**Background**

A consumer toy brand wants a radio-controlled stunt car on four mecanum wheels, made for it under contract. Children drive it on hard indoor floors. It has to do what an ordinary toy car cannot: slide sideways, run diagonally and spin on the spot. It also blows a lit plume of water mist from a nozzle at the rear. The body should look like a racing car with an exposed rear engine and working headlamps. The planned volume is 200,000 cars a year.

**Goals**

- Drive forwards, sideways and diagonally, and turn on the spot.
- Reach at least 5 km/h on a smooth floor.
- Play for at least 10 minutes on a charge, with the mist on.
- Carry at least 4 ml of water, filled by the child from a dropper.
- Answer the handset from 15 m on the 2.4 GHz band.

**Constraints**

- No more than 150 mm wide, 230 mm long and 110 mm high.
- No more than 450 g ready to run.
- At least 6 mm of ground clearance.
- It runs on the brand's existing rechargeable cell: 3.7 V, 500 mAh, 5 A at most, 14.4 mm in diameter and 52 mm long, with leads and an XT30 plug. The child's parent takes the cell out to charge it.
- The battery compartment opens only with a tool, and any fastener stays with the door when undone.
- It keeps working after a drop of 0.85 m onto a hard floor, and after running sideways into a skirting board at full speed.
- Water spilt while filling must not reach the electronics.

# The design

**What the wheels ask of the drives**

Sideways and diagonal travel means that every wheel turns on its own, so I need four drives and no steering. Like-handed wheels sit on the diagonals. I size everything for the full 450 g, which puts 0.45 × 9.81 / 4 = 1.1 N on each wheel.

A free roller can only push along its own axis. With rollers at 42 degrees to the axle, a 60 mm wheel and a friction of 0.6, the wheel slips at 0.6 × 1.1 × sin 42° × 0.03 = 0.013 N m. The same contact pushes the axle sideways with 0.6 × 1.1 × cos 42° = 0.5 N, so the bearings need a thrust face in both directions even in normal driving.

A 130-size brushed motor gives 0.8 mN m at 0.6 A and runs free at 15,000 rpm. Through 25.5:1 in three stages of 90% each, that is 0.8 × 25.5 × 0.73 = 15 mN m, or 0.015 N m, at the wheel, enough to reach slip. Free speed is 589 rpm, or 1.85 m/s (6.7 km/h), which leaves room for load above the 5 km/h asked.

**Fitting four motors between the wheels**

The two motors of an axle lie across the car, one ahead of the axle and one behind it, facing opposite ways. Each motor's centre is 18.5 mm from the axle's, so its can comes within 8.5 mm of it.

That decides the gearing. Two stages would do for the ratio, say 8:40 and 10:50 at module 0.5, but the 50-tooth wheel has a radius of 13 mm and would run into the neighbouring can unless both motors moved outwards. Three stages of 8:26, 10:28 and 10:28 keep the output gear to 7.5 mm, which clears. The gears are acetal. At the motor's current limit the wheel torque is 0.028 N m, so the last mesh carries 0.028 / 0.007 = 4 N. Over a 2.7 mm face, with a form factor of about 0.3, the root stress is 4 / (2.7 × 0.5 × 0.3) = 10 MPa, which is low for acetal. Small tooth numbers and moulded play threaten smooth running more than strength does, so the teeth are long and profile-shifted to keep the contact ratio above 1.1.

For the axles I consider closed bearing holes in the tub. An axle that already carries its 15 mm gear cannot pass a 2.7 mm hole, so the gear would have to be pressed on inside the car. Instead the tub and the chassis cover share the seats on a split line. Each axle drops in complete, and the cover closes all the bearings and holds the motors down. The seats are plain ABS, greased, about 7 and 5 mm long.

The axle is 2.5 mm steel. If the car lands on one wheel with ten times its weight, 44 N acts 22 mm outside the seat: 970 N mm, or 32M/πd³ = 630 MPa. So it is hardened 23MnB4, cold headed from wire. The heading also forms a 4.6 mm collar, which takes outward thrust on the outer seat. Inward thrust goes through the output gear's 8 mm boss to a pad in the tub. A side blow at the tread has a longer lever, 30 mm, so only drop and skirting-board tests settle the axle. The 0.85 m drop is harsher than my ten times: stopping at that load takes at least 850 / 10 = 85 mm, and the treads are only 2.4 mm thick. The axle alone would bend, so tub and chassis cover need stops at each wheel that catch the hub, whether it lifts, tilts or is driven inwards, before the axle or its thrust pad yields. Their gaps and strength have to be worked out, and they may add some weight.

**Ten rollers in a wheel that can be moulded**

Each roller is a TPE tread moulded over a polypropylene core, turning on a 1.5 mm steel pin. A one-piece hub would need twenty skewed holes, each with its own core pin in the mould. I split the hub at its middle plane, so each half has open pockets that draw straight out, and closing the halves traps the pins. The outer half pinches the pins and the inner half has wide lead-ins that gather them. Five screws close a wheel. Left and right hands make four hub mouldings.

The treads are barrelled to the 60 mm circle. They do not overlap: each covers about 23 of its 36 degrees, and between them the wheel rests on two roller ends and dips by about 0.3 mm. I accept that faint ripple for short rollers and sturdy lugs.

A PA6 coupling is pressed on the axle and drives the hub by a hexagon. One screw through the centre cap holds the wheel, so a wheel comes off for service without opening the chassis.

**Making mist from a small cell**

Boiling 4 ml over ten minutes takes 4 × 2.26 kJ / 600 s = 15 W, and the cell gives at most 3.7 × 5 = 18.5 W. An ultrasonic disc needs 1.5 W, so I use a 16 mm one at 110 kHz. A sprung cotton wick feeds it, and a silicone ring squeezed from 3.7 to 3.1 mm seals it. The tank holds 5 ml beside the wick tube and is closed by a welded lid. The lamp sits just below the nozzle; the headlamps are two 3 mm LEDs in the nose.

Water will be spilt at the filler. A 7 mm dam on the chassis cover stands between the mist unit and the board's hatch, the hatch has its own 3 mm kerb, and four scuppers drain the deck into the wheel arches.

**Current, leads and the cell**

The motor drivers limit each motor to 0.91 A. The worst draw is 4 × 0.91 + 0.6 for the mist + 0.05 for the lamps = 4.3 A, against the cell's 5 A. But the drivers' trip voltage can be 20% high, and 4 × 1.09 + 0.65 = 5.0 A leaves no margin. So the 0.22 ohm shunts must become 0.27 ohm before release, which makes it 4.2 A at worst. The cell and its plug lie in a bay between the axles, with the 50 mm square board above them. The door has two tabs and a captive M2.5 screw in a brass insert.

The leads of the two motors that lie beyond the axles run in forks that keep them off the gears, and the supply leads weave through two more that take the pull of unplugging. Each kind of load has its own plug type, so a lamp cannot go into a motor socket. The aerial is a quarter-wave wire of 31 mm.

**Moulding and building it**

At 200,000 a year nearly every piece of my own is injection moulded. Body and chassis are ABS with main walls of 1.1 to 1.3 mm and 0.6 to 1 degree of draft. The tub needs one slide, for the door's tab windows. The engine, roll cage and rear panel are separate grey mouldings, which gives the second colour without paint.

Motors, axles and gears go into the open tub one at a time, the second gear last. Then come switch, board and plugs, and the cover. The mist unit is built on the rear panel and screwed into the engine bay, the engine cover closes it, and the bay is screwed to the chassis cover; the leads are plugged in through the hatch. The shell goes on with four screws from below, then the wheels, the cell and the door. Motors and gears are reached by taking off shell, engine bay and cover.

**Check against the brief**

- Movement: met in layout. There are no encoders, so how straight it slides is to be tested.
- 5 km/h: 6.7 km/h running free; loaded speed to be tested.
- 10 minutes: 500 mAh at an estimated 2.2 A gives 13.6 minutes; to be tested. Held at the current limit it would last only 7.
- 4 ml of water: met, 5 ml, through a 6 mm neck that takes a dropper's tip. The plume is to be tested.
- 15 m range: to be tested.
- Size: met, 132 × 207 × 97 mm.
- 450 g: the design figure is 350 g and my sum of the pieces is nearer 400 g. Both are inside; to be weighed.
- Ground clearance: met, 7 mm under the battery door, 6.7 mm at the wheels' dip and about 6.3 mm with the play of axles and rollers taken up.
- Cell and door: met in size and fastening; the current waits for the larger shunts. The cell fits, and the screw needs a driver and stays in the door.
- Drop and skirting board: the drop is not met as drawn, since a landing on one wheel bends its axle. The skirting board is not shown either: at 1.85 × tan 42° = 1.7 m/s sideways, 450 g brings 0.6 J, for which the thrust pads and the stops have to be sized. Both are to be tested once that is cured.
- Spilt water: to be tested. The board is uncoated and the drives have no seals, so the dam, the kerb and the drains are the only defence. That is the weakest point, so the board has to be coated before release.
- 200,000 a year: the processes suit it; capacity to be confirmed with the moulder.

The model that follows does not have the wheel stops yet. They hold up its release: please order no production moulds for the tub, the chassis cover or the hubs until the stops are drawn in and a car built from trial mouldings has come through the drop and the skirting board.

design.py (build123d, millimetres) builds the pieces and their assembly, and ends with product, the parts list, where each made piece names the folder of its shop programs. Its other words: bodies: what moves as one, the first standing still; joins: how the copies of a body hold; joints: a tree, each at 0 in the pose drawn; holds_by: the pair that keeps a setting, or hand, or load; flexible: thin and springy; stops: copies that meet at the end of a range; couples: gears, screws, belts and cables; rolls: how it runs on the floor; springs: their two ends; cables: drawn only; order: each copy with the way it comes from, and how far; show: about six seconds of the product at work; along: threaded on before the wire is fixed; yearly: how many are made in a year; spec: the ratings, loads, sizes and flows of such a product; turn: leaves its place by turning; drives: what moves each axis. Part 1 of 3:

FILE: design.py
"""RC stunt car on four mecanum wheels, with a mist nozzle at the rear. x to the right, y forward from the rear axle, z up."""
from functools import cache
from math import acos, cos, degrees, pi, radians, sin, tan

from build123d import *


# ---- Layout and moulding
WHEELBASE = 120
TRACK, AXLE_Z = 108, 30
WALL, DRAFT, RIB_DRAFT = 1.3, 1, 0.6
RUN = 0.2  # play of a moulded bearing, on the diameter
CUT = Mode.SUBTRACT

# ---- Tapping screws: pilot, clearance hole and boss
PILOT_2, CLEAR_2, BOSS_2, GRIP_2 = 1.6, 2.3, 4.4, 5.5
PILOT_26, CLEAR_26, BOSS_26, HEAD_ROOM_26 = 2.1, 2.9, 5.2, 5.4

# ---- Wheels
ROLLERS, ROLLER_ANGLE, ROLLER_CIRCLE = 10, 42, 24.3
SLEEVE_D, SLEEVE_END_D, SLEEVE_LENGTH = 11.4, 10.4, 16.6
CORE_D, FLANGE_D, FLANGE_T = 6.6, 7.8, 1
ROLLER_PIN_D, ROLLER_PIN_LENGTH = 1.5, 24
OUTER_PIN_SEAT, INNER_PIN_SEAT = (-0.02, 0.3), (0.08, 0.8)  # play and lead-in: the outer half pinches the pins, the inner one gathers them
HUB_HALF, PLATE_Z, RIM_Z, HUB_R, BAND_R, BAND_Z = 12, 9.7, 10.9, 24.6, 23.2, 6
RECESS_R, LUG_R, LUG_TIP_R, LUG_TIP_Z = 16.7, 3.2, 28.8, 7.6
LUG_FACE = SLEEVE_LENGTH / 2 + FLANGE_T + RUN
LUG_PLAN = [(19, 0.8), (24.2, 0.8), (28.2, 6), (26.7, 9.7), (23.3, 12), (19, 12)]
HUB_SCREWS, HUB_SCREW_R, PEG_D, PEG_H, PEG_ANGLES = 5, 11.5, 3, 5.5, (36, 180)
FLUTE = [(-4.3, 12.2), (-3.9, 9.8), (-1.4, 9.8), (1.4, 12.2)]  # the side plate dips between two lugs
FLUTE_BACK = [(-5.4, 10.8), (-5.2, 8.5), (-0.7, 8.5), (1.5, 10.8)]
HUB_BOSS_D, HUB_BOSS_H, HEXAGON, HUB_FLOOR = 9, 12, 5.5, 1  # the halves' floors are screwed back to back
HUB_RIB_T, HUB_RIB_TOP, HUB_RIB_ANGLE = 0.9, (9, 4), 18  # a rib beside each screw, its top at the boss and at the drum
HUB_GATE_R, DIMPLE_D, DIMPLE_DEPTH = 6.5, 2.6, 0.6  # a dimple in the outer half's floor clears the vestige of the inner half's gate
CAP_SPOKES, CAP_Z, CAP_TOP = 10, 9, 11
COUPLING_D, COLLAR_D, COLLAR_T, AXLE_D = 6.3, 7.3, 0.9, 2.5
COUPLING_LENGTH, COUPLING_GRIP, AXLE_LENGTH, KNURL_BORE = 17.2, 10, 40, 2.42
AXLE_COLLAR_D, AXLE_COLLAR_T, AXLE_EDGE = 4.6, 1, 0.3
AXLE_X = TRACK / 2 - COUPLING_LENGTH + COUPLING_GRIP - AXLE_LENGTH
# name, side, y, hand of the rollers, angle at which the wheel stands
WHEELS = [("rear left", -1, 0, -1, 31), ("rear right", 1, 0, 1, -25), ("front left", -1, WHEELBASE, 1, 8), ("front right", 1, WHEELBASE, -1, -20)]

# ---- One drive, x outward and y towards its motor; 8:26, 10:28, 10:28 = 25.5:1
MODULE, PRESSURE, BACKLASH, SMALL_SHIFT, LARGE_SHIFT = 0.5, 20, 0.1, 0.4, -0.2
PINION_TEETH, FIRST_TEETH, SMALL_TEETH, LARGE_TEETH = 8, 26, 10, 28
# addendum and dedendum in modules: long teeth keep the contact ratio over 1.1 with all play taken up
TOOTH = {PINION_TEETH: (0.9, 1.3), SMALL_TEETH: (0.95, 1.4), FIRST_TEETH: (1.1, 1.25), LARGE_TEETH: (1.2, 1.25)}
STAGE_ANGLES = (61, -30, -52)  # axle to second gear, on to first gear, on to motor
GEAR_PIN_D, GEAR_PIN_LENGTH, GEAR_PIN_X, GEAR_HUB_D = 2, 14, 6.6, 3.9
GEAR_X0, GEAR_X1, GEAR_BORE, LEAD_IN = 8.6, 18.6, 2.15, 0.4
FIRST_WHEEL, FIRST_SMALL_END, SECOND_WHEEL, OUTPUT_WHEEL = (9, 11.8), 15.1, (12.2, 14.8), (15.6, 18.3)
OUTPUT_HUB_D, OUTPUT_HUB_END, THRUST_D, THRUST_X = 4.8, 25.5, 8, 15.3
# each gear is gated beside its bore and bears on the ring outside; a relief in the chassis clears the gate's vestige
GEAR_GATE_R, GEAR_GATE_D, GEAR_RELIEF_D, GEAR_THRUST_D = 1.4, 0.6, 3.6, 4.6
OUTPUT_GATE_R, OUTPUT_GATE_D, OUTPUT_RELIEF_D, RELIEF_DEPTH = 1.6, 0.7, 4.4, 0.6
PINION_X, PINION_HUB_X, PINION_HUB_D, PINION_BORE, PINION_CAP = 8.8, 12.6, 4.4, 1.98, 1
MOTOR_X, MOTOR_D, MOTOR_FLATS, MOTOR_LENGTH = 6.5, 20.1, 15.1, 25  # FA-130 can
MOTOR_NOSE, MOTOR_TAIL, MOTOR_SHAFT, MOTOR_SHAFT_LENGTH, MOTOR_KNURL = (6.15, 1.7), (10, 2.3), (2, 9.4), 38, 2.08
TERMINAL_BACK, TERMINAL_SIDE, TERMINAL_H = 23, 4, 2.2
INNER_RIB, OUTER_RIB, HOLD_DOWN_X = (6.8, 8.3), (18.9, 20.4), (-7, 1)
INNER_SEAT_END, OUTER_SEAT_X = 14, OUTPUT_HUB_END + AXLE_COLLAR_T + RUN
SADDLE_HALF, SADDLE_GAP = 1.2, 0.95  # a grooved web that lengthens an axle seat: half its width, and its edge from the axle's centre
BLISTER_X, BLISTER_HALF, BLISTER_Z, TAIL_RELIEF = 24.3, 3.3, 24, 0.25  # room in the side wall for the motor's tail and shaft end

# ---- Chassis
SEAM, DECK, KERB = 50.6, 55.4, 59.5
TAIL, BELLY_HALF, FLOOR, BELLY_CORNER = -33.5, 22.5, 16.2, 1.5
NOSE = WHEELBASE - TAIL  # the front end repeats the rear
CHINE_HALF, CHINE_Z = 21.4, 17.9
ROUND_R, ROUND_Y, ROUND_Z = 17, -17.2, 32.5
TRAY_HALF, TRAY_Z = 28.9, 47.2
WAIST_HALF, WAIST_Y, WAIST_Z = 38, 28, 35.5
BULGE_X, BULGE_HALF, BULGE_Z, NOTCH_HALF, BULGE_EDGE = 32.4, 5.2, 25.5, 2.2, 1.1
SUMP_HALF, SUMP_Y, SUMP_Z = 16, 21, 12
PAD_HALF, PAD_Z, PAD_PROUD, BUMPER_HALF = 12.1, 43.3, 1.2, 28.1
BAND_HALF, BAND_TOP, BAND_BOTTOM, BAND_Y = 14.1, 30.5, 24, -32.4
STEP_HALF, STEP_BOTTOM, STEP_Y = 12.2, 18.3, -32.1
STUD_X, STUD_D, CORNER_STUD, FLOOR_STUD = 17.4, 6.8, (-28.5, 20), (-14, 12.7)
COVER_T, LIP, LIP_DEPTH = 1.1, 2.5, 1.2
# a cover screw at each corner and one beside each gear train
COVER_SCREWS = [(s * 23.9, y) for s in (-1, 1) for y in (TAIL + 6.5, s * 10, WHEELBASE + s * 10, NOSE - 6.5)]
BODY_SCREWS = [(s * 32.6, y) for y in (37, 80) for s in (-1, 1)]
BAY_SCREWS = [(s * 24.4, y) for y in (-19, 18) for s in (-1, 1)]
WELL_Z, HATCH_MARGIN, HATCH_KERB = 46, 1, 3
DAM_H, SCUPPERS = 7, ((-16, -11), (21.5, WAIST_Y - WALL))  # the deck under the mist unit drains into the wheel arches

# ---- Battery bay, switch and board
BAY_X0, BAY_X1, BAY_Y0, BAY_Y1, BAY_ROOF = -8, 19.7, 31.4, 86.6, 24.3
DOOR_Z, DOOR_TOP, DOOR_TABS, DOOR_TAB = 7, 8.5, (42, 76), 8
DOOR_SCREW, DOOR_BOSS_D, DOOR_BOSS_Z, DOOR_SEAT_Z = (27.3, 52), 7.6, 11.8, 9.6
DOOR_THREAD, DOOR_SCREW_LENGTH, DOOR_NECK, KEEPER, INSERT = 2.5, 6, (1.9, 2.6), (4.6, 2, 0.5), (3.5, 4)  # captive M2.5 screw, its washer, and a brass insert
CELL_D, CELL_LENGTH, CELL_AT = 14.4, 52, (11.9, 33.9, 15.7)  # size 14500 with its protection board
CELL_PAD = (10, 36, 2)
PLUG_AT, XT30, SOCKET_LENGTH, PLUG_LENGTH, PLUG_DEPTH, PLUG_GRIP = (-2.3, 55, DOOR_TOP), (10.2, 5.2), 12.4, 8.1, 5.6, 0.02
# x, y, foot and top of the forks for an outboard motor's leads; the second lifts them over the board and its plugs
MOTOR_LEAD_D, LEAD_CLIPS = 1.1, ((3, -5.5, SUMP_Z + WALL, 42.5), (4, 33, BAY_ROOF + WALL, 50))
BATTERY_LEAD_D, LEAD_SLOT_Y, CLEATS, CLEAT_Z = 1.6, 68, ((7, 77), (9.5, 84)), 31.5
SWITCH_AT, SWITCH_HOLES, SWITCH_TRAVEL, KNOB, KNOB_LENGTH = (-15.2, 60, 23.6), 15, 3, 3, 9  # SS-12F15
BOARD_W, BOARD_L, BOARD_T, BOARD_AT, BOARD_HOLES = 50, 50, 1, (0, 60, 40), [(0, -21.5), (0, 21.5)]
BOARD_RESTS = [(x, y) for x in (-23.8, 23.8) for y in (-14.5, 14.5)]  # on the waist's floor, clear of all solder joints
# JST series: pitch; the socket's body beyond its end pins, behind and before them; its height, and the height with its plug
SERIES = {"PH": (2, 1.95, 1.7, 2.8, 6, 8), "XH": (2.5, 2.45, 2.35, 3.4, 7, 9.8), "ZH": (1.5, 1.5, 1.3, 2.2, 4.5, 5.6)}
# x and y on the board, angle, series, poles. No plug fits a socket of another kind, and a motor's leads reach only the socket on the side of its terminals
SOCKETS = {"rear left": (21, -10.5, 0, "PH", 2), "rear right": (-21, -10.5, 0, "PH", 2), "front left": (21, 10.5, 180, "PH", 2), "front right": (-21, 10.5, 180, "PH", 2),
           "mist": (-8.5, -18, 0, "XH", 2), "tail lamp": (6.5, -18.5, 0, "ZH", 2), "headlamps": (-9, 19.5, 0, "ZH", 4), "switch": (-19, 21, 0, "ZH", 3)}
BATTERY_PADS, BATTERY_PITCH, AERIAL_PAD, DRIVER_X = (9.5, 21.3), 4.6, (15.9, -10.1), 15

# ---- Shell. A row: y, then the half section from the top of its side wall to the centre line
SHELL_WALL, SHELL_FOOT, SHELL_EDGE, ROOF = 1.2, 40, 0.7, 91.3
BODY_ROWS = [(-36.4, [(33.7, 65), (33.4, 67.7), (25, 68.6), (0, 68.9)]),
             (-23, [(36.8, 67), (35.9, 71.4), (25.5, 71.3), (0, 71.3)]),
             (15, [(37.5, 62), (34.2, 69.9), (29.8, 72.4), (0, 72.4)]),
             (26, [(39.9, 57), (35, 68.5), (30.5, 71.7), (0, 71.7)]),
             (94, [(39.9, 57), (35.5, 66.5), (29, 69), (0, 69.5)]),
             (108, [(38, 63.5), (36, 68.5), (26, 68), (0, 68.8)]),
             (140, [(37, 63.5), (35, 67.5), (24, 66), (0, 66.8)]),
             (158, [(33, 60), (31.5, 63.5), (22, 63.8), (0, 64.2)])]
CAB_ROWS = [(23.6, [(29.2, 70), (27.8, 80), (26.3, 88.9), (18.8, ROOF), (0, ROOF)]),
            (46, [(31.3, 70), (31, 79), (27, 88.2), (18.8, ROOF), (0, ROOF)]),
            (72, [(31.5, 69), (31, 76), (25.5, 85.5), (18, 88), (0, 88.3)]),
            (110, [(27, 60), (26.5, 62), (23, 65.5), (17, 66.5), (0, 67)])]
POD_ROWS = [(47, [(32, 63), (28, 67), (0, 67)]), (55, [(37, 72.4), (33.6, 76.8), (0, 76.8)]), (60, [(38, 73.8), (34.6, 78.2), (0, 78.2)]),
            (70, [(38, 72), (34.4, 76), (0, 76)]), (92, [(35, 62), (32.5, 66), (0, 66)])]
SILL = [(-40, 59.7), (-33, 59.7), (-23, 62.5), (11, 62.5), (25, 49), (28, 42.5), (92, 42.5), (95, 49), (108, 61.5), (140, 61.5), (151, 52), (162, 52)]
ENGINE_GAP = [(21.8, -40), (21.8, -29), (26.2, -24), (26.8, 23.2)]
WINDSCREEN, SIDE_WINDOW, GLASS_DEPTH = [(16.5, 75), (15.5, 102)], [(28, 48), (32, 48), (32, 58), (27.5, 58)], 0.3
WINDOW_SILL = 79.5  # a quarter light ends on a level sill
VENTS_Y, VENT_HALF = (118, 124, 130, 136), 13
HEADLAMP_X, HEADLAMP_Z, HEADLAMP_Y, GRILLE_X = 21, 59, 151.5, (-12, -6, 0, 6, 12)  # the lenses end 1 behind the nose
SHOULDER_LIP = (22.9, 25.4, 0.4)
REST_X, SHELL_PILOT_Z = 31.4, 67

# ---- Roll cage with the roof intake
TUBE_D, CAGE_HALF, CAGE_FOOT, CAGE_ELBOW, CAGE_TOP = 3.6, 24.1, (19.7, -26), (-22, 73.4), (22, 87.3)
CAGE_SLOPE = (CAGE_TOP[1] - CAGE_ELBOW[1]) / (CAGE_TOP[0] - CAGE_ELBOW[0])
INTAKE_HALF, INTAKE_Y0, INTAKE_Y1, INTAKE_TOP, INTAKE_GROOVE_X = 18.6, 20.8, 44, 97.3, 6
INTAKE_MOUTH_HALF, INTAKE_MOUTH = 16.2, (90, 95.6)
CAGE_SCREWS, CAGE_SEAT = [(-12, 31), (12, 31)], 89.8
CAGE_PEGS, CAGE_PEG_D = [(s * 19.3, CAGE_FOOT[1]) for s in (-1, 1)], 1.5

# ---- Mock engine
APRON_HALF, APRON_Y, APRON_TOP, BAY_FRONT = 27.1, -32.8, 63.4, 22.6
CHEEK_HALF, CHEEK_TOP, CHEEK_PEAK = 21.5, 70.2, 72.7
CHEEK_SIDE = [(-34.5, DECK), (-34.4, 57.1), (-34, 57.1), (-33.7, 63.8), (-32.8, 69.1), (-31, CHEEK_PEAK), (-28.6, CHEEK_PEAK), (-28.4, CHEEK_TOP - 1), (-31.8, CHEEK_TOP - 1), (-32, DECK)]
LEDGE_HALF, LEDGE_Y, ENGINE_SEAM, SEAM_GAP = 21.9, -20, 76.3, 0.4
BLOCK_Y0, BLOCK_Y1, BLOCK_TOP = -23, 19.5, 89.3
BLOCK_SECTION = [(18.5, 82.2), (15.3, BLOCK_TOP), (0, BLOCK_TOP)]
LEDGE_SECTION = [(LEDGE_HALF, 77.5), (20.5, 79.8), (0, 79.8)]
HEAD_X0, HEAD_X1, HEAD_Y0, HEAD_Y1, HEAD_TOP = 6.7, 15.1, -12, 16, 92.5
RAIL_X, RAIL_Y, RAIL_H = 4.4, (-5, 14), 1.2
PLUG_X, PLUGS_Y, PIPES_Y = 10.6, (-7, 2, 11), (-4, 3.5, 11)
PLUG_SECTION = [(3.1, 0), (2.1, 2.6), (2.05, 2.8), (2, 3.4), (1.5, 3.8)]
PIPE_LEVELS = [(ENGINE_SEAM + SEAM_GAP, 22.15, 2.15), (82.4, 22, 2.05), (85.8, 20.4, 2)], [(85, 20, 1.7), (90.4, 17.9, 1.6), (91.4, 17.2, 1.2), (91.8, 16.3, 0.5)]  # z, reach, radius
ENGINE_SCREWS = [(s * 15.2, y) for y in (-14, 15) for s in (-1, 1)]

# ---- Mist unit: z out along the nozzle from the face of the rear panel, y up
MIST_AT, MIST_TILT = (0, -31.5, 77.8), 6
PANEL_HALF, PANEL_DROP, PANEL_T, RING_R, RING_H = 17.5, 22, 1.5, 13.9, 3
EAR_X, LOBE_R, EAR_R, EAR_HOLE, SMALL_LOBE = 13.1, 4.4, 2.6, 2.8, (9.5, 8.4, 2.7)
SLOT_X, SLOT_Y, FIELD_HALF, FIELD_Y = (9.7, 15.7), (-11.3, -8.8), 15.6, -12.2
DUCT_HALF, DUCT_TOP, WINDOW_HALF, WINDOW_Y = 3.6, 15.7, 3, (10.9, 13.1)
LAMP_Y, LAMP_BOSS_D, LAMP_BOSS_H, LAMP_SEAT = -15.6, 7.5, 2.4, -3.6
NOZZLE_STEPS, NOZZLE_LENGTH, MOUTH_R, FLARE_R, BORE_R, THROAT = ((11.6, 7), (9.7, 11)), 16.5, 8.1, 6.6, 4.3, 10.5
CLIP_R, CLIP_ARC, CLIP_SLOT_R, CLIP_SLOT_ARC, PIP_ANGLES = (7.5, 9.4), 46, (8.1, 8.7), 38, (30, 150, 210, 330)
PANEL_SCREWS, PANEL_BOSS_Z, NOZZLE_KEY = [(-10.5, -14.6), (10.5, -14.6)], -7, 1
RETAINER_Z, TANK_Z, TANK_EAR_Z, SEAT_Z, TANK_WALL_Z, TANK_END = -3, -4.5, -6.5, -7.6, -9.6, -41
TANK_R, TANK_FLAT, SEAL_D, SEAL_BORE, SEAL_T, DISC_D, DISC_T = 11, -7.1, 19, 12, 3.7, 16, 0.6
TANK_INSET, DIRECTOR_INSET, DIRECTOR_W, DIRECTOR_H = 1.7, 1.05, 0.7, 0.35
TANK_PEGS, TANK_PEG_D, TANK_PEG_END = [(-11.1, -3.4), (11.1, -3.4)], 2, -1
DISC_Z = (TANK_Z + SEAT_Z) / 2
WICK_D, WICK_LENGTH, WICK_TUBE_D, WICK_FLANGE, SPRING_D, SPRING_WIRE, SPRING_FITTED = 7, 22, 9.5, (13.5, 0.9), 6, 0.4, 8
WICK_END = DISC_Z - DISC_T / 2 - WICK_LENGTH
BACKING_R, BACKING_D, BACKING_ANGLES, VENT_D = 9.8, 2, (60, 120, 240, 300), 0.4
NECK_Z, NECK_D, NECK_BORE, NECK_TOP, STOPPER_D, STOPPER_H = -17.5, 8.5, 6, 18.3, 10.7, 2.1


# ---- Places
def polar(length, angle):
    return Vector(length * cos(radians(angle)), length * sin(radians(angle)))


def centres(small, large):
    return MODULE * ((small + large) / 2 + SMALL_SHIFT + LARGE_SHIFT)


def meshing(phase, teeth, towards, other_teeth):
    """The angle at which a gear stands to mesh with one at phase."""
    return towards + 180 - 180 / other_teeth + (towards - phase) * teeth / other_teeth


AXLE_AT = Vector(0, AXLE_Z)
SECOND_AT = AXLE_AT + polar(centres(SMALL_TEETH, LARGE_TEETH), STAGE_ANGLES[0])
FIRST_AT = SECOND_AT + polar(centres(SMALL_TEETH, LARGE_TEETH), STAGE_ANGLES[1])
MOTOR_AT = FIRST_AT + polar(centres(PINION_TEETH, FIRST_TEETH), STAGE_ANGLES[2])
SECOND_PHASE = meshing(0, LARGE_TEETH, STAGE_ANGLES[0], SMALL_TEETH)
FIRST_PHASE = meshing(SECOND_PHASE, LARGE_TEETH, STAGE_ANGLES[1], SMALL_TEETH)
PINION_PHASE = meshing(FIRST_PHASE, FIRST_TEETH, STAGE_ANGLES[2], PINION_TEETH)
RATIO = FIRST_TEETH / PINION_TEETH * (LARGE_TEETH / SMALL_TEETH) ** 2
DRIVES = [Location((0, y, 0), (0, 0, 90 - 90 * side)) for _, side, y, _, _ in WHEELS]
HUBS = [Plane((side * TRACK / 2, y, AXLE_Z), (0, -1, 0), (side, 0, 0)).location * Rot(Z=angle) for _, side, y, _, angle in WHEELS]
ENDS = [Location(), Location((0, WHEELBASE, 0), (0, 0, 180))]
MIST = Plane(MIST_AT, (1, 0, 0), (0, -cos(radians(MIST_TILT)), sin(radians(MIST_TILT))))
FLIP = Rot(X=180)


def shaft(at, x=0, phase=0):
    """A place on one of a drive's shafts, z outward."""
    return Plane.YZ.location * Location((at.X, at.Y, x), (0, 0, phase))


def roller_plane(hand=1):
    return Plane((ROLLER_CIRCLE, 0, 0), (1, 0, 0), (0, hand * sin(radians(ROLLER_ANGLE)), cos(radians(ROLLER_ANGLE))))


ROLLER_PLACES = [hub * Rot(Z=360 / ROLLERS * k) * roller_plane(wheel[3]).location for hub, wheel in zip(HUBS, WHEELS) for k in range(ROLLERS)]


# ---- Features that many pieces share
def lean(height, draft=DRAFT):
    return abs(height) * tan(radians(draft))


def drafted(sketch, root, tip, draft=DRAFT, mode=Mode.ADD):
    """A sketch extruded from height root to height tip, narrowing by the draft."""
    solid = extrude(sketch, abs(tip - root), dir=(0, 0, 1), taper=draft, mode=Mode.PRIVATE)
    add((solid if tip > root else solid.mirror(Plane.XY)).moved(Pos(Z=root)), mode=mode)


def block(x0, x1, y0, y1, root, tip, draft=DRAFT, r=0, mode=Mode.ADD):
    """A drafted block whose sizes hold at its root."""
    with BuildSketch() as plan:
        with Locations(((x0 + x1) / 2, (y0 + y1) / 2)):
            RectangleRounded(abs(x1 - x0), abs(y1 - y0), r) if r else Rectangle(abs(x1 - x0), abs(y1 - y0))
    drafted(plan.sketch, root, tip, draft, mode)


def rib(x0, x1, y0, y1, root, tip, draft=RIB_DRAFT, mode=Mode.ADD):
    """A drafted rib whose sizes hold at its tip."""
    more = lean(tip - root, draft)
    block(x0 - more, x1 + more, y0 - more, y1 + more, root, tip, draft, mode=mode)


def post(d, root, tip, draft=RIB_DRAFT, mode=Mode.ADD):
    """A round boss or core pin, d across at its tip."""
    with BuildSketch() as plan:
        Circle(d / 2 + lean(tip - root, draft))
    drafted(plan.sketch, root, tip, draft, mode)


def bore(d, z0, z1):
    post(d, z0, z1, 0, CUT)


def pilot(d, mouth, floor):
    """The cored hole for a tapping screw, d across half way down."""
    post(d - lean(floor - mouth, RIB_DRAFT), mouth, floor, RIB_DRAFT, CUT)


def outline(points, r=0):
    """A closed sketch through points, its corners rounded by r."""
    area = sum(a[0] * b[1] - b[0] * a[1] for a, b in zip(points, [*points[1:], points[0]]))
    with BuildSketch() as sketch:
        Polygon(*(points if area > 0 else points[::-1]), align=None)
        if r:
            fillet(sketch.vertices(), r)
    return sketch.sketch


def both_sides(half):
    return [*half, *((-x, y) for x, y in reversed(half) if x)]


def turned(points, mode=Mode.ADD):
    """A section of (radius, height) revolved about z."""
    add(revolve(Plane.XZ * outline(points), Axis.Z, mode=Mode.PRIVATE), mode=mode)


def across(points, x0, x1, mode=Mode.ADD):
    """A side view of (y, z) extruded along x."""
    add(extrude(Plane.YZ.offset(x0) * outline(points), x1 - x0, dir=(1, 0, 0), mode=Mode.PRIVATE), mode=mode)


def seat(at, d, x0, x1):
    with Locations(shaft(at)):
        bore(d, x0, x1)


def funnel(d, mouth, way, size):
    """The lead-in of a hole d across, which runs from height mouth up (way 1) or down (-1)."""
    turned([(0, mouth), (d / 2 + size, mouth), (d / 2, mouth + way * size), (0, mouth + way * size)], CUT)


def u_section(r, depth, flare):
    """A round bottom of radius r that opens towards +y, its sides flared."""
    x, y = r * cos(radians(flare)), -r * sin(radians(flare))
    with BuildSketch() as sketch:
        with BuildLine():
            ThreePointArc((-x, y), (0, -r), (x, y))
            Polyline((x, y), (x + lean(depth, flare), y + depth), (-x - lean(depth, flare), y + depth), (-x, y))
        make_face()
    return sketch.sketch


def faceted(rows, foot, inset=0, edge=0):
    """A body lofted along y through half sections that stand on height foot, moved in by inset; its end faces lean in by the draft, and edge breaks its creases."""
    faces = []
    for k, (y, half) in enumerate(rows):
        corners = [Vector(p) for p in both_sides([(half[0][0] + lean(half[0][1] - foot), foot), *half])]
        normals = [Vector(a.Y - b.Y, b.X - a.X).normalized() for a, b in zip(corners, corners[1:])]
        mitres = [Vector(-1, 0), *((a + b) / (1 + a.dot(b)) for a, b in zip(normals, normals[1:])), Vector(1, 0)]
        way = (k == 0) - (k == len(rows) - 1)
        moved = [p + m * inset for p, m in zip(corners, mitres)]
        if edge:
            broken = [[p + (q - p).normalized() * edge for q in (a, b)] if abs(p.X) > edge else [p] for a, p, b in zip(moved, moved[1:], moved[2:])]
            moved = [moved[0], *(p for pair in broken for p in pair), moved[-1]]
        faces.append(Face(Wire.make_polygon([(p.X, y + way * (inset + lean(p.Y - foot)), p.Y) for p in moved])))
    return loft(faces, ruled=True, mode=Mode.PRIVATE)


# ---- Wheel
def beyond_hub_face(inset=0, mode=CUT):
    """All that lies outside a hub's domed face, which rolls over into the lugs' tips."""
    far = 2 * LUG_TIP_R
    with BuildSketch(Plane.XZ) as section:
        with BuildLine():
            dome = Line((RECESS_R + 1.5, HUB_HALF - inset), (HUB_R + 1, RIM_Z - inset))
            tip = TangentArc(dome @ 1, (LUG_TIP_R - inset, LUG_TIP_Z), tangent=dome % 1)
            Polyline(tip @ 1, (far, LUG_TIP_Z), (far, far), (RECESS_R + 1.5, far), dome @ 0)
        make_face()
    add(revolve(section.sketch, Axis.Z, mode=Mode.PRIVATE), mode=mode)


def hub_flute(mode=CUT):
    across(FLUTE, RECESS_R - 2, 2 * LUG_TIP_R, mode)


@cache
def hub_rim(play, lead_in):
    """Drum, side plate and ten lugs of a right-hand hub half, from the wheel's middle plane outward."""
    roller = roller_plane()
    with BuildPart() as band:
        turned([(BAND_R + lean(PLATE_Z - BAND_Z), BAND_Z), (HUB_R - lean(PLATE_Z - BAND_Z), BAND_Z), (HUB_R, PLATE_Z), (BAND_R, PLATE_Z)])
        pocket = extrude(roller.offset(LUG_FACE) * u_section(SLEEVE_D / 2 + 2 * RUN, SLEEVE_D, 2), 2 * LUG_FACE, dir=-roller.z_dir, mode=Mode.PRIVATE)
        with PolarLocations(0, ROLLERS):
            add(pocket, mode=CUT)
    with BuildPart() as lug:
        drafted(outline(LUG_PLAN), HUB_HALF, 0)
        fillet([e for e in lug.edges() if e.length > HUB_HALF - 1 and abs(e.center().Z - HUB_HALF / 2) < 1 and e.center().X > BAND_R and e.center().Y > 0], 2.5)
        extrude(roller.offset(LUG_FACE) * Rot(Z=180) * u_section(LUG_R, HUB_HALF + LUG_R, 2), HUB_HALF, dir=roller.z_dir, mode=Mode.INTERSECT)
    with BuildPart() as pin_seat:  # open towards the middle plane, so that the other half traps the pin
        pin_end, r = ROLLER_PIN_LENGTH / 2 + 0.05, (ROLLER_PIN_D + play) / 2
        extrude(roller.offset(pin_end) * u_section(r, 2 * LUG_R, 2), pin_end - LUG_FACE + 0.5, dir=-roller.z_dir)
        loft([roller.offset(LUG_FACE + depth) * u_section(r + lead_in - depth, 2 * LUG_R, 2) for depth in (-0.1, lead_in + 0.1)], ruled=True)
        end_wall = pin_end * sin(radians(ROLLER_ANGLE)) + ROLLER_PIN_D / 2 * cos(radians(ROLLER_ANGLE))
        across([(end_wall - 0.05, HUB_HALF), (end_wall + 0.1, 0), (HUB_R, 0), (HUB_R, HUB_HALF)], 0, LUG_TIP_R, CUT)
    with BuildPart() as rim:
        drum = RECESS_R - lean(HUB_HALF)
        turned([(0, 0), (drum + WALL, 0), (RECESS_R + WALL, HUB_HALF - WALL - 0.1), (BAND_R - 0.5, PLATE_Z), (HUB_R, PLATE_Z), (HUB_R, HUB_HALF),
                (RECESS_R + 0.9, HUB_HALF), (RECESS_R, HUB_HALF - 0.9), (drum, HUB_FLOOR), (0, HUB_FLOOR)])
        add(band.part)
        with PolarLocations(0, ROLLERS):
            across(FLUTE_BACK, RECESS_R + 0.5, BAND_R + 0.3)
            add(lug.part)
            add(pin_seat.part, mode=CUT)
            hub_flute()
        beyond_hub_face()
    return rim.part


def outer_hub(hand):
    with BuildPart() as hub:
        add(hub_rim(*OUTER_PIN_SEAT))
        if hand < 0:
            mirror(about=Plane.XZ, mode=Mode.REPLACE)
        with PolarLocations(HUB_SCREW_R, HUB_SCREWS):
            post(BOSS_2, HUB_FLOOR, GRIP_2 + 1.1)
            pilot(PILOT_2, 0, GRIP_2 + 0.1)
        with Locations(*(polar(HUB_SCREW_R, a) for a in PEG_ANGLES)):  # these find the inner half before the pins do
            turned([(0, 0), (PEG_D / 2, 0), (PEG_D / 2 - 0.07, 1 - PEG_H), (PEG_D / 2 - 0.55, -PEG_H), (0, -PEG_H)])
        bore(CLEAR_26, 0, HUB_FLOOR)
        with Locations((HUB_GATE_R, 0)):
            post(DIMPLE_D + WALL, HUB_FLOOR, HUB_FLOOR + DIMPLE_DEPTH, 30)
            post(DIMPLE_D, 0, DIMPLE_DEPTH, 10, CUT)
    return hub.part


def inner_hub(hand):
    """Five ribs carry a side blow from the drum to the boss."""
    high, low = HUB_RIB_TOP
    with BuildPart() as ribs:
        with PolarLocations(0, HUB_SCREWS, HUB_RIB_ANGLE):
            rib(HUB_BOSS_D / 2 - 0.5, RECESS_R + 0.3, -HUB_RIB_T / 2, HUB_RIB_T / 2, HUB_FLOOR, high)
        turned([(HUB_BOSS_D / 2 - 1, high), (RECESS_R + 1, low), (RECESS_R + 1, high)], CUT)
    with BuildPart() as hub:
        add(hub_rim(*INNER_PIN_SEAT))
        if hand < 0:
            mirror(about=Plane.XZ, mode=Mode.REPLACE)
        post(HUB_BOSS_D, HUB_FLOOR, HUB_BOSS_H)
        add(ribs.part)
        with BuildSketch(mode=Mode.PRIVATE) as socket:
            RegularPolygon((HEXAGON + 0.1) / 2, 6, major_radius=False)
        drafted(socket.sketch, HUB_BOSS_H, 0, RIB_DRAFT, CUT)
        with PolarLocations(HUB_SCREW_R, HUB_SCREWS):
            bore(CLEAR_2, 0, HUB_FLOOR)
        with Locations(*(polar(HUB_SCREW_R, -a) for a in PEG_ANGLES)):
            bore(PEG_D + RUN / 2, 0, HUB_FLOOR)
            funnel(PEG_D + RUN / 2, 0, 1, 0.3)
    return hub.part


def make_outer_hub_rh():
    return outer_hub(1)


def make_outer_hub_lh():
    return outer_hub(-1)


def make_inner_hub_rh():
    return inner_hub(1)


def make_inner_hub_lh():
    return inner_hub(-1)


def make_centre_cap():
    """Spoked cap in the wheel's outer face; the wheel screw lies in its well."""
    rim, well = RECESS_R - 0.4, HEAD_ROOM_26 / 2
    with BuildPart() as cap:
        with BuildSketch(Plane.XY.offset(CAP_Z)):
            Circle(rim)
            Circle(rim - WALL, mode=CUT)
            with PolarLocations((rim + well) / 2, CAP_SPOKES):
                Rectangle(rim - well - 1, WALL)
        extrude(amount=CAP_TOP - CAP_Z)
        turned([(CLEAR_26 / 2, HUB_FLOOR), (well + WALL - 0.15, HUB_FLOOR), (well + WALL, CAP_Z), (well + WALL, CAP_TOP), (well + 0.15, CAP_TOP), (well, 2 * WALL), (CLEAR_26 / 2, 2 * WALL)])
    return cap.part


def make_roller_core():
    half = SLEEVE_LENGTH / 2
    with BuildPart() as core:
        turned([(0, -half - FLANGE_T), (FLANGE_D / 2, -half - FLANGE_T), (FLANGE_D / 2, -half), (CORE_D / 2, -half + 0.2),
                (CORE_D / 2, half - 0.2), (FLANGE_D / 2, half), (FLANGE_D / 2, half + FLANGE_T), (0, half + FLANGE_T)])
        ends = core.edges().filter_by(GeomType.CIRCLE).group_by(Axis.Z)
        fillet(ends[0] + ends[-1], 0.4)
        Hole((ROLLER_PIN_D + RUN) / 2)
    return core.part


def make_roller_sleeve():
    """Soft tread, barrelled so that the wheel's outline is a circle."""
    half, shoulder = SLEEVE_LENGTH / 2, SLEEVE_LENGTH / 2 - 0.9
    with BuildPart() as sleeve:
        with BuildSketch(Plane.XZ):
            with BuildLine():
                tread = ThreePointArc((SLEEVE_END_D / 2, -shoulder), (SLEEVE_D / 2, 0), (SLEEVE_END_D / 2, shoulder))
                for end, way in ((0, -1), (1, 1)):
                    RadiusArc(tread @ end, (FLANGE_D / 2 + 0.3, way * (half - 0.05)), -way * 1.2)
                Polyline((FLANGE_D / 2 + 0.3, half - 0.05), (FLANGE_D / 2, half), (CORE_D / 2, half - 0.2),
                         (CORE_D / 2, 0.2 - half), (FLANGE_D / 2, -half), (FLANGE_D / 2 + 0.3, 0.05 - half))
            make_face()
        revolve(axis=Axis.Z)
    return sleeve.part


def make_coupling():
    """Pressed on the axle's knurl; its hexagon drives the hub and takes the wheel screw."""
    collar = -HUB_BOSS_H - 0.1
    with BuildPart() as coupling:
        with BuildSketch(mode=Mode.PRIVATE) as drive:
            RegularPolygon(HEXAGON / 2, 6, major_radius=False)
        drafted(drive.sketch, collar, 0, RIB_DRAFT)
        post(COLLAR_D, collar, collar - COLLAR_T, 0)
        post(COUPLING_D - 0.1, collar - COLLAR_T, -COUPLING_LENGTH, DRAFT)
        with Locations((0, 0, -COUPLING_LENGTH)):
            turned([(0, 0), (KNURL_BORE / 2 + 0.3, 0), (KNURL_BORE / 2, 0.4), (KNURL_BORE / 2, COUPLING_GRIP), (0, COUPLING_GRIP)], CUT)
        pilot(PILOT_26, 0, COUPLING_GRIP - COUPLING_LENGTH + 1.2)
    return coupling.part


def axle_profile():
    r, rim, z0 = AXLE_D / 2, AXLE_COLLAR_D / 2, OUTPUT_HUB_END - AXLE_X
    z1, edge = z0 + AXLE_COLLAR_T, 0.2
    return [(0, 0), (r - AXLE_EDGE, 0), (r, AXLE_EDGE), (r, z0), (rim - edge, z0), (rim, z0 + edge), (rim, z1 - edge), (rim - edge, z1), (r, z1),
            (r, AXLE_LENGTH - AXLE_EDGE), (r - AXLE_EDGE, AXLE_LENGTH), (0, AXLE_LENGTH)]


def make_half_axle():
    """The output gear is pressed up to its collar, which takes the wheel's thrust. The knurls under gear and coupling are rolled on but not drawn"""
    with BuildPart() as axle:
        turned(axle_profile())
    return axle.part


# ---- Gears; z is the distance from the car's centre line
def toothed(teeth, z0, z1):
    """An involute spur gear with one tooth on +x."""
    shift = SMALL_SHIFT if teeth <= SMALL_TEETH else LARGE_SHIFT
    pitch, alpha = MODULE * teeth / 2, radians(PRESSURE)
    addendum, dedendum = TOOTH[teeth]
    base, tip, root = pitch * cos(alpha), pitch + MODULE * (addendum + shift), pitch - MODULE * (dedendum - shift)
    half = (MODULE * (pi / 2 + 2 * shift * tan(alpha)) - BACKLASH / 2) / (2 * pitch) + tan(alpha) - alpha
    start = max(base, root + 0.05)
    flank = [(r, degrees(half - tan(acos(base / r)) + acos(base / r))) for r in (start + (tip - start) * f for f in (0, 0.15, 0.5, 1))]
    foot, step = flank[0][1], 360 / teeth
    with BuildSketch() as wheel:
        with BuildLine():
            for at in (step * k for k in range(teeth)):
                Line(polar(root, at - foot), polar(start, at - foot))
                Spline(*(polar(r, at - a) for r, a in flank))
                Line(polar(tip, at - flank[-1][1]), polar(tip, at + flank[-1][1]))
                Spline(*(polar(r, at + a) for r, a in reversed(flank)))
                Line(polar(start, at + foot), polar(root, at + foot))
                ThreePointArc(polar(root, at + foot), polar(root - 0.04, at + step / 2), polar(root, at + step - foot))
        make_face()
    drafted(wheel.sketch, z0, z1, 0)


def make_pinion():
    """The shaft's knurl lies in the plain hub, clear of the tooth roots; the hub's closed end stops the press."""
    shaft_end = MOTOR_X + MOTOR_SHAFT[1]
    with BuildPart() as gear:
        toothed(PINION_TEETH, PINION_X, PINION_HUB_X)
        post(PINION_HUB_D, PINION_HUB_X, shaft_end + PINION_CAP)
        bore(PINION_BORE, PINION_X, shaft_end)
        funnel(PINION_BORE, PINION_X, 1, 0.2)
    return gear.part


def make_first_gear():
    with BuildPart() as gear:
        toothed(FIRST_TEETH, *FIRST_WHEEL)
        toothed(SMALL_TEETH, FIRST_WHEEL[1], FIRST_SMALL_END)
        post(GEAR_THRUST_D, FIRST_WHEEL[0], GEAR_X0)
        post(GEAR_HUB_D - 0.1, FIRST_SMALL_END, GEAR_X1)
        bore(GEAR_BORE, GEAR_X0, GEAR_X1)
        funnel(GEAR_BORE, GEAR_X1, -1, 0.3)
    return gear.part


def make_second_gear():
    with BuildPart() as gear:
        toothed(LARGE_TEETH, *SECOND_WHEEL)
        toothed(SMALL_TEETH, SECOND_WHEEL[1], OUTPUT_WHEEL[1])
        post(GEAR_HUB_D - 0.1, OUTPUT_WHEEL[1], GEAR_X1)
        post(GEAR_THRUST_D, SECOND_WHEEL[0], GEAR_X0)
        bore(GEAR_BORE, GEAR_X0, GEAR_X1)
        funnel(GEAR_BORE, GEAR_X1, -1, 0.3)
    return gear.part


def make_output_gear():
    """Its long hub grips the knurl; the boss on its inner face takes a side blow from the axle's collar to the tub's thrust pad."""
    with BuildPart() as gear:
        toothed(LARGE_TEETH, *OUTPUT_WHEEL)
        post(OUTPUT_HUB_D - 0.2, OUTPUT_WHEEL[1], OUTPUT_HUB_END)
        post(THRUST_D, OUTPUT_WHEEL[0], THRUST_X, 0)
        bore(KNURL_BORE, THRUST_X, OUTPUT_HUB_END)
        funnel(KNURL_BORE, OUTPUT_HUB_END, -1, 0.3)
    return gear.part


# ---- Chassis
def bearing_split(rise=0):
    """Side view of the line along which tub and cover share the seats of axle and gear pins."""
    axle, second, first = AXLE_Z + rise, SECOND_AT.Y + rise, FIRST_AT.Y + rise
    return [(-BULGE_HALF, axle), (2.2 - rise, axle), (2.6 - rise, second), (7.5 + rise, second), (9.5 + rise, first), (WAIST_Y, first)]


def shaft_seats():
    """The axle runs in its seat and the gear pins are clamped in theirs; mouths and rib edges lead shafts and hubs in."""
    pin_ends = (GEAR_PIN_X - 0.1, GEAR_PIN_X + GEAR_PIN_LENGTH + 0.1)
    for at, d, ends in ((AXLE_AT, AXLE_D + RUN, (INNER_RIB[0] - 1, THRUST_X)), (FIRST_AT, GEAR_PIN_D, pin_ends), (SECOND_AT, GEAR_PIN_D, pin_ends)):
        seat(at, d, *ends)
        mouth = [(d / 2 - 0.2, -LEAD_IN - 0.1), (d / 2 + LEAD_IN - 0.1, 0), (d / 2 - 0.2, LEAD_IN + 0.1)]
        across([(at.X + y, at.Y + z) for y, z in both_sides(mouth)], *ends, CUT)
    for at in (FIRST_AT, SECOND_AT):
        seat(at, GEAR_RELIEF_D, INNER_RIB[1] - RELIEF_DEPTH, GEAR_X0)
        for way in (-1, 1):
            block(INNER_RIB[1] - LEAD_IN, OUTER_RIB[0] + LEAD_IN, at.X - 2.3, at.X + 2.3, at.Y, at.Y + way * (LEAD_IN + 0.2), 45, mode=CUT)


def fork(lead_d, foot, top):
    """Two leads along y are pressed into its slot, one above the other."""
    half, floor = lead_d / 2 - 0.04, top - 2 * lead_d - 1.2
    with BuildPart() as clip:
        rib(-half - 1.5, half + 1.5, -0.6, 0.6, foot, top)
        slot = both_sides([(half - 0.02, floor), (half + 0.02, top - 0.6), (half + 0.6, top)])
        extrude(Plane.XZ * outline(slot), WALL, both=True, mode=CUT)
    return clip.part


def chassis_plan(inset=0):
    """The outline of the seam between tub and cover."""
    with BuildSketch() as plan:
        with Locations((0, WHEELBASE / 2)):
            Rectangle(2 * (TRAY_HALF - inset), NOSE - TAIL - 2 * inset)
            Rectangle(2 * (WAIST_HALF - inset), WHEELBASE - 2 * (WAIST_Y + inset))
        with Locations((0, 0), (0, WHEELBASE)):
            Rectangle(2 * (BULGE_X - inset), 2 * (BULGE_HALF - inset))
    return plan.sketch


@cache
def tub_form(i):
    """The tub as a solid, i inside its outer surface."""
    with BuildPart() as bulges:
        block(i - BULGE_X, BULGE_X - i, i - BULGE_HALF, BULGE_HALF - i, SEAM, BULGE_Z + i)
        chamfer(bulges.edges().group_by(Axis.Z)[0].filter_by(Axis.Y), BULGE_EDGE - 0.6 * i)
    with BuildPart() as form:
        block(i - BELLY_HALF, BELLY_HALF - i, TAIL + i, NOSE - i, SEAM, FLOOR + i, RIB_DRAFT, 0 if i > WALL / 2 else BELLY_CORNER - i)
        with BuildSketch(Plane.YZ, mode=Mode.PRIVATE) as corner:
            with Locations((ROUND_Y, ROUND_Z)):
                Rectangle(2 * ROUND_R, 2 * ROUND_R, align=Align.MAX)
                Circle(ROUND_R - i, mode=CUT)
        rounding = extrude(corner.sketch, TRAY_HALF, both=True, mode=Mode.PRIVATE)
        with Locations(*ENDS):
            add(rounding, mode=CUT)
            block(CHINE_HALF - i, TRAY_HALF, 2 * TAIL, NOSE - TAIL, 0, CHINE_Z + i, RIB_DRAFT, mode=CUT)
            block(i - SUMP_HALF, SUMP_HALF - i, i - SUMP_Y, SUMP_Y - i, FLOOR + i + 1, SUMP_Z + i)
            block(i - STEP_HALF, STEP_HALF - i, STEP_Y + i, ROUND_Y, BAND_TOP, STEP_BOTTOM + i)
            add(bulges.part)
            with Locations(*((s * STUD_X, FLOOR_STUD[0]) for s in (-1, 1))):
                post(STUD_D - 2 * i, FLOOR + i + 1, FLOOR_STUD[1] + i, DRAFT)
        with Locations(*DRIVES):
            block(i - BLISTER_X, 0, MOTOR_AT.X - BLISTER_HALF + i, MOTOR_AT.X + BLISTER_HALF - i, SEAM, BLISTER_Z + i, RIB_DRAFT)
        block(i - TRAY_HALF, TRAY_HALF - i, TAIL + i, NOSE - i, SEAM, TRAY_Z + i, RIB_DRAFT)
        block(i - WAIST_HALF, WAIST_HALF - i, WAIST_Y + i, WHEELBASE - WAIST_Y - i, SEAM, WAIST_Z + i)
        if i:  # the end walls' recesses, the battery bay and the wells of the body screws stand in from below
            with Locations(*ENDS):
                block(-BAND_HALF - i, BAND_HALF + i, TAIL - 1, BAND_Y + 0.15 + i, BAND_BOTTOM - 1, BAND_TOP + i, mode=CUT)
            block(BAY_X0 - i, BELLY_HALF + 1, BAY_Y0 - i, BAY_Y1 + i, DOOR_TOP, BAY_ROOF + i, mode=CUT)
            with Locations(*BODY_SCREWS):
                post(HEAD_ROOM_26 + 2 * i, WAIST_Z, WELL_Z + i, DRAFT, CUT)
            with Locations(DOOR_SCREW):
                post(DOOR_BOSS_D - 2 * i, WAIST_Z + WALL, DOOR_BOSS_Z + INSERT[1] + 1.5 + i)
    return form.part


@cache
def axle_notch():
    """The slot in a bulge's end wall, down which the axle drops to its seat."""
    with BuildPart() as notch:
        top = NOTCH_HALF + lean(SEAM - AXLE_Z)
        across(both_sides([(NOTCH_HALF, AXLE_Z), (top, SEAM)]), OUTER_SEAT_X - 1, BULGE_X + 1)
        across(both_sides([(AXLE_D / 2 - 0.1, AXLE_Z - LEAD_IN - 0.1), (AXLE_D / 2 + LEAD_IN, AXLE_Z)]), OUTER_SEAT_X - 1, BULGE_X + 1)
        with Locations(shaft(AXLE_AT)):
            post(AXLE_D + RUN, OUTER_SEAT_X - 1, BULGE_X + 1, 0)
    return notch.part

def drive_cradle():
    """The tub's ribs for one drive: motor cradles, and the lower halves of the shaft seats."""
    back = MOTOR_X - MOTOR_LENGTH
    with BuildPart() as cradle:
        rib(*INNER_RIB, -3.2, MOTOR_AT.X + 5.5, SUMP_Z, SECOND_AT.Y)
        rib(OUTER_RIB[0], BELLY_HALF, 2.9, FIRST_AT.X + 2.5, SUMP_Z, SECOND_AT.Y)
        across([*bearing_split(), (WAIST_Y, SEAM), (-BULGE_HALF, SEAM)], 0, TRAY_HALF, CUT)
        rib(GEAR_PIN_X - WALL, GEAR_PIN_X - 0.1, 2.7, SECOND_AT.X + 2, SUMP_Z, SECOND_AT.Y + 1.5)  # end stop of the pin
        rib(GEAR_PIN_X - 0.5, INNER_RIB[0] + 0.3, 2.7, SECOND_AT.X + 2, SUMP_Z, SECOND_AT.Y)
        rib(-BELLY_HALF, back - 0.3, MOTOR_AT.X - 6.8, MOTOR_AT.X + 6.8, SUMP_Z, MOTOR_AT.Y + 1)
        saddle, pad = AXLE_Z - SADDLE_GAP, THRUST_X - RUN
        rib(INNER_RIB[1] - 0.5, INNER_SEAT_END, -SADDLE_HALF, SADDLE_HALF, SUMP_Z, saddle)
        rib(OUTER_SEAT_X, BULGE_X, -SADDLE_HALF, SADDLE_HALF, BULGE_Z, saddle)
        rib(pad - WALL, pad, -3.5, 3.5, SUMP_Z, saddle)  # thrust pad of the output gear, backed by a web from one side's pad to the other's
        rib(0, pad - 0.5, -0.5, 0.5, SUMP_Z, AXLE_Z - AXLE_D / 2 - 0.3)
        seat(AXLE_AT, OUTPUT_RELIEF_D, pad - RELIEF_DEPTH, THRUST_X)
        shaft_seats()
        for d, x0, x1 in ((MOTOR_NOSE[0], MOTOR_X - 1, INNER_RIB[1] + 1), (MOTOR_TAIL[0], -BELLY_HALF - 1, back + 1)):
            extrude(shaft(MOTOR_AT, x0) * u_section(d / 2 + 0.02, MOTOR_D, DRAFT), x1 - x0, dir=(1, 0, 0), mode=CUT)
    return cradle.part


def door_windows(reach=0, mode=CUT):
    for y in DOOR_TABS:
        block(BAY_X0 - WALL - 1 - reach, BAY_X0 + 0.5, y - DOOR_TAB / 2 - RUN, y + DOOR_TAB / 2 + RUN, DOOR_TOP - 0.05, DOOR_TOP + WALL + RUN, 0, mode=mode)


@cache
def make_chassis_tub():
    with BuildPart() as ribs:
        with Locations(*DRIVES):
            add(drive_cradle())
        add(tub_form(WALL / 2), mode=Mode.INTERSECT)
    with BuildPart() as tub:
        add(tub_form(0))
        with Locations(*ENDS):  # pad, bands and studs of the end walls
            block(-BAND_HALF, BAND_HALF, TAIL - 1, BAND_Y + 0.15, BAND_BOTTOM - 1, BAND_TOP, mode=CUT)
            block(-BAND_HALF + 0.1, BAND_HALF - 0.1, BAND_Y - 0.05, ROUND_Y, BAND_TOP, BAND_BOTTOM)
            block(-PAD_HALF, PAD_HALF, TAIL - PAD_PROUD, TAIL + 1, SEAM, PAD_Z)
            with Locations(*((s * STUD_X, CORNER_STUD[0]) for s in (-1, 1))):
                post(STUD_D - 0.4, BAND_TOP, CORNER_STUD[1], DRAFT)
        rib(BAY_X0 - WALL, BAY_X1 + WALL, BAY_Y0 - WALL, BAY_Y1 + WALL, CHINE_Z + 1, DOOR_TOP)
        block(BAY_X0 - WALL, BAY_X0, BAY_Y0 - WALL, BAY_Y1 + WALL, DOOR_TOP, DOOR_Z, 0)
        with Locations(DOOR_SCREW):
            post(DOOR_BOSS_D, WAIST_Z + 0.5, DOOR_BOSS_Z)
            rib(BAY_X1 + 1 - DOOR_SCREW[0], 0, -1.2, 1.2, WAIST_Z + 0.5, DOOR_BOSS_Z)
            bore(INSERT[0], DOOR_BOSS_Z, DOOR_BOSS_Z + INSERT[1] + 1.2)
        add(tub_form(WALL), mode=CUT)
        with Locations(*DRIVES):
            half = MOTOR_TAIL[0] / 2 + 0.7
            block(WALL - BELLY_HALF - TAIL_RELIEF, 0, MOTOR_AT.X - half, MOTOR_AT.X + half, SEAM, MOTOR_AT.Y - half, RIB_DRAFT, mode=CUT)
        add(ribs.part)
        with Locations(*ENDS):
            for x, y, foot, top in LEAD_CLIPS:
                with Locations((x, y)):
                    add(fork(MOTOR_LEAD_D, foot - 0.3, top))
        with Locations(*DRIVES):
            add(axle_notch(), mode=CUT)
        # battery bay, with a divider and an end stop for the cell
        block(BAY_X0, BAY_X1, BAY_Y0, BAY_Y1, DOOR_TOP, BAY_ROOF, mode=CUT)
        divider = CELL_AT[0] - CELL_D / 2 - 0.3
        rib(divider - 1.1, divider, BAY_Y0 + 9, BAY_Y1 + 0.2, BAY_ROOF + 0.5, CELL_AT[2] - 3)
        rib(CELL_AT[0] + 3, CELL_AT[0] + 4.2, BAY_Y0 - 0.2, CELL_AT[1] - 0.3, BAY_ROOF + 0.5, CELL_AT[2] - 3)
        door_windows()
        with Locations((PLUG_AT[0], LEAD_SLOT_Y)):  # the battery socket passes this slot end on
            x, y = (size / 2 + RUN for size in XT30)
            block(-x, x, -y, y, BAY_ROOF - 1, BAY_ROOF + WALL, 0, mode=CUT)
        with Locations(*CLEATS):  # its leads weave through two forks, which take the pull of unplugging
            add(fork(BATTERY_LEAD_D, BAY_ROOF + WALL - 0.3, CLEAT_Z))
        with Locations(SWITCH_AT[:2]):
            block(-KNOB / 2 - 0.5, KNOB / 2 + 0.5, -KNOB - 0.5, KNOB + 0.5, FLOOR, FLOOR + WALL, 0, 0.5, CUT)
            with GridLocations(0, SWITCH_HOLES, 1, 2):
                post(BOSS_2, FLOOR + WALL, SWITCH_AT[2])
                pilot(PILOT_2, SWITCH_AT[2], SWITCH_AT[2] - 6.2)
        with Locations(BOARD_AT[:2]):
            with Locations(*BOARD_HOLES):
                post(BOSS_2, BAY_ROOF + WALL, BOARD_AT[2])
                pilot(PILOT_2, BOARD_AT[2], BOARD_AT[2] - 2 * GRIP_2)
            with Locations(*BOARD_RESTS):
                post(2, WAIST_Z + WALL, BOARD_AT[2])
        with Locations(*COVER_SCREWS):
            post(BOSS_2, TRAY_Z + WALL, DECK - COVER_T)
            pilot(PILOT_2, DECK - COVER_T, DECK - COVER_T - GRIP_2)
        with Locations(*BODY_SCREWS):
            post(HEAD_ROOM_26, WAIST_Z, WELL_Z, DRAFT, CUT)
            bore(CLEAR_26, WELL_Z, WELL_Z + WALL)
    return tub.part


def drive_clamp():
    """The cover's ribs for one drive: they close the seats and hold the motor down by its flat."""
    under = DECK - COVER_T
    with BuildPart() as clamp:
        rib(INNER_RIB[0], INNER_RIB[1] - 0.1, -3.2, FIRST_AT.X + 2, under, AXLE_Z)
        rib(*OUTER_RIB, 3, FIRST_AT.X + 2.4, under, FIRST_AT.Y)
        across([*bearing_split(0.1), (WAIST_Y, 0), (-BULGE_HALF, 0)], 0, TRAY_HALF, CUT)
        shaft_seats()
        for x in HOLD_DOWN_X:
            rib(x - 0.75, x + 0.75, MOTOR_AT.X - 2.5, MOTOR_AT.X + 2.5, under, MOTOR_AT.Y + MOTOR_FLATS / 2)
        end = BULGE_X - lean(SEAM - AXLE_Z)
        rib(end - WALL, end, 0.1 - NOTCH_HALF, NOTCH_HALF - 0.1, SEAM, AXLE_Z + 0.1, DRAFT)
        rib(OUTER_SEAT_X, end - WALL + 0.1, -SADDLE_HALF, SADDLE_HALF, under, AXLE_Z + SADDLE_GAP)  # tongue and web bear the wheel's load over 5 mm
        seat(AXLE_AT, AXLE_D + RUN, OUTER_SEAT_X - 1, BULGE_X + 1)
    return clamp.part


def hatch(more, root, tip, mode=Mode.ADD):
    """The opening over the board, through which the body's leads are plugged in."""
    x, y = BOARD_W / 2 + HATCH_MARGIN + more, BOARD_L / 2 + HATCH_MARGIN + more
    block(-x, x, BOARD_AT[1] - y, BOARD_AT[1] + y, root, tip, r=2 + more, mode=mode)


@cache
def make_chassis_cover():
    under = DECK - COVER_T
    with BuildPart() as cover:
        drafted(chassis_plan(), SEAM, DECK)
        with Locations(*ENDS):
            block(-BUMPER_HALF, BUMPER_HALF, TAIL - PAD_PROUD, TAIL + 1, SEAM, DECK)
        drafted(chassis_plan(WALL + 0.1), SEAM, SEAM - LIP_DEPTH, 0)
        drafted(chassis_plan(LIP), SEAM - LIP_DEPTH, under, mode=CUT)
        with Locations(*DRIVES):
            add(drive_clamp())
            block(TRAY_HALF - 1, BULGE_X - 0.2, 0.2 - BULGE_HALF, BULGE_HALF - 0.2, DECK, KERB)  # the shell rests on these
            block(TRAY_HALF - 0.1, BULGE_X - 1.6, 1.6 - BULGE_HALF, BULGE_HALF - 1.6, KERB, DECK, mode=CUT)
        for side in (-1, 1):
            for y0, y1 in ((TAIL + 0.2, WAIST_Y), (WHEELBASE - 13, WHEELBASE + 13)):
                block(side * (TRAY_HALF - 1.6), side * (TRAY_HALF - 0.2), y0, y1, DECK, KERB)
            for y0, y1 in SCUPPERS:
                block(side * (TRAY_HALF - 2), side * TRAY_HALF, y0, y1, KERB, DECK, mode=CUT)
        block(0.3 - TRAY_HALF, TRAY_HALF - 0.3, WAIST_Y - WALL - 0.1, WAIST_Y + 0.1, DECK, DECK + DAM_H)  # the dam keeps spilt water from the hatch
        with Locations(*COVER_SCREWS):
            bore(CLEAR_2, under, DECK)
        with Locations(*BODY_SCREWS):
            bore(BOSS_26 + 0.5, under, DECK)
        with Locations(*BAY_SCREWS):
            post(BOSS_2, DECK, APRON_TOP - WALL)
            pilot(PILOT_2, APRON_TOP - WALL, APRON_TOP - WALL - GRIP_2)
        hatch(WALL + 0.1, DECK, DECK + HATCH_KERB)
        hatch(0, under, DECK + HATCH_KERB, CUT)
    return cover.part


def make_battery_door():
    x, y = DOOR_SCREW
    with BuildPart() as door:
        with BuildSketch(Plane.XY.offset(DOOR_Z)):
            add(outline([(BAY_X0 + RUN, BAY_Y0 - WALL), (BAY_X1 + WALL, BAY_Y0 - WALL), (BAY_X1 + WALL, BAY_Y1 + WALL), (BAY_X0 + RUN, BAY_Y1 + WALL)], 1))
            with Locations(((BAY_X1 + x) / 2, y)):
                Rectangle(x - BAY_X1, DOOR_BOSS_D - 1)
        extrude(amount=DOOR_TOP - DOOR_Z)
        for tab in DOOR_TABS:
            block(BAY_X0 - WALL - 0.3, BAY_X0 + 3, tab - DOOR_TAB / 2, tab + DOOR_TAB / 2, DOOR_TOP, DOOR_TOP + WALL, 0, 0.5)
        with Locations(DOOR_SCREW):
            post(DOOR_BOSS_D, DOOR_Z, DOOR_BOSS_Z)
            post(HEAD_ROOM_26, DOOR_Z, DOOR_SEAT_Z, DRAFT, CUT)
            bore(KEEPER[0] + RUN, DOOR_BOSS_Z - KEEPER[2] - 0.1, DOOR_BOSS_Z)
            bore(CLEAR_26, DOOR_Z, DOOR_BOSS_Z)
        with Locations((BAY_X1 - 8, y)), GridLocations(3, 0, 4, 1):  # thumb grip
            block(-0.6, 0.6, -7, 7, DOOR_Z, DOOR_Z + 0.4, 10, mode=CUT)
    return door.part


# ---- Shell and roll cage
@cache
def shell_form(i):
    """The shell as a solid, i inside its outer surface."""
    with BuildPart() as form:
        for rows, foot in ((BODY_ROWS, SHELL_FOOT), (CAB_ROWS, SHELL_FOOT + 10), (POD_ROWS, SHELL_FOOT + 10)):
            add(faceted(rows, foot, i, SHELL_EDGE if i < SHELL_WALL / 2 else 0))
    return form.part


def below_sill(mode=CUT):
    across([*SILL, (SILL[-1][0], 0), (SILL[0][0], 0)], -TRACK / 2, TRACK / 2, mode)


def engine_gap(mode=CUT):
    grown = [(x + lean(ROOF - APRON_TOP), y + 0.3) for x, y in ENGINE_GAP]
    drafted(outline(both_sides(grown)), ROOF, DECK, mode=mode)


def nose_openings(mode=CUT):
    """Seats of the two 3 mm headlamps, and the grille."""
    with Locations(Plane.XZ.location):
        with Locations(*((s * HEADLAMP_X, HEADLAMP_Z) for s in (-1, 1))):
            post(3.1, -HEADLAMP_Y - 0.5, -BODY_ROWS[-1][0] - 1, 0, mode)
            post(3.8, -BODY_ROWS[-1][0] - 1, 2 - BODY_ROWS[-1][0], 10, mode)
        with Locations(*((x, HEADLAMP_Z - 1) for x in GRILLE_X)):
            block(-2, 2, -3, 3, -BODY_ROWS[-1][0] - 1, 0.7 - BODY_ROWS[-1][0], 3, 1, mode)
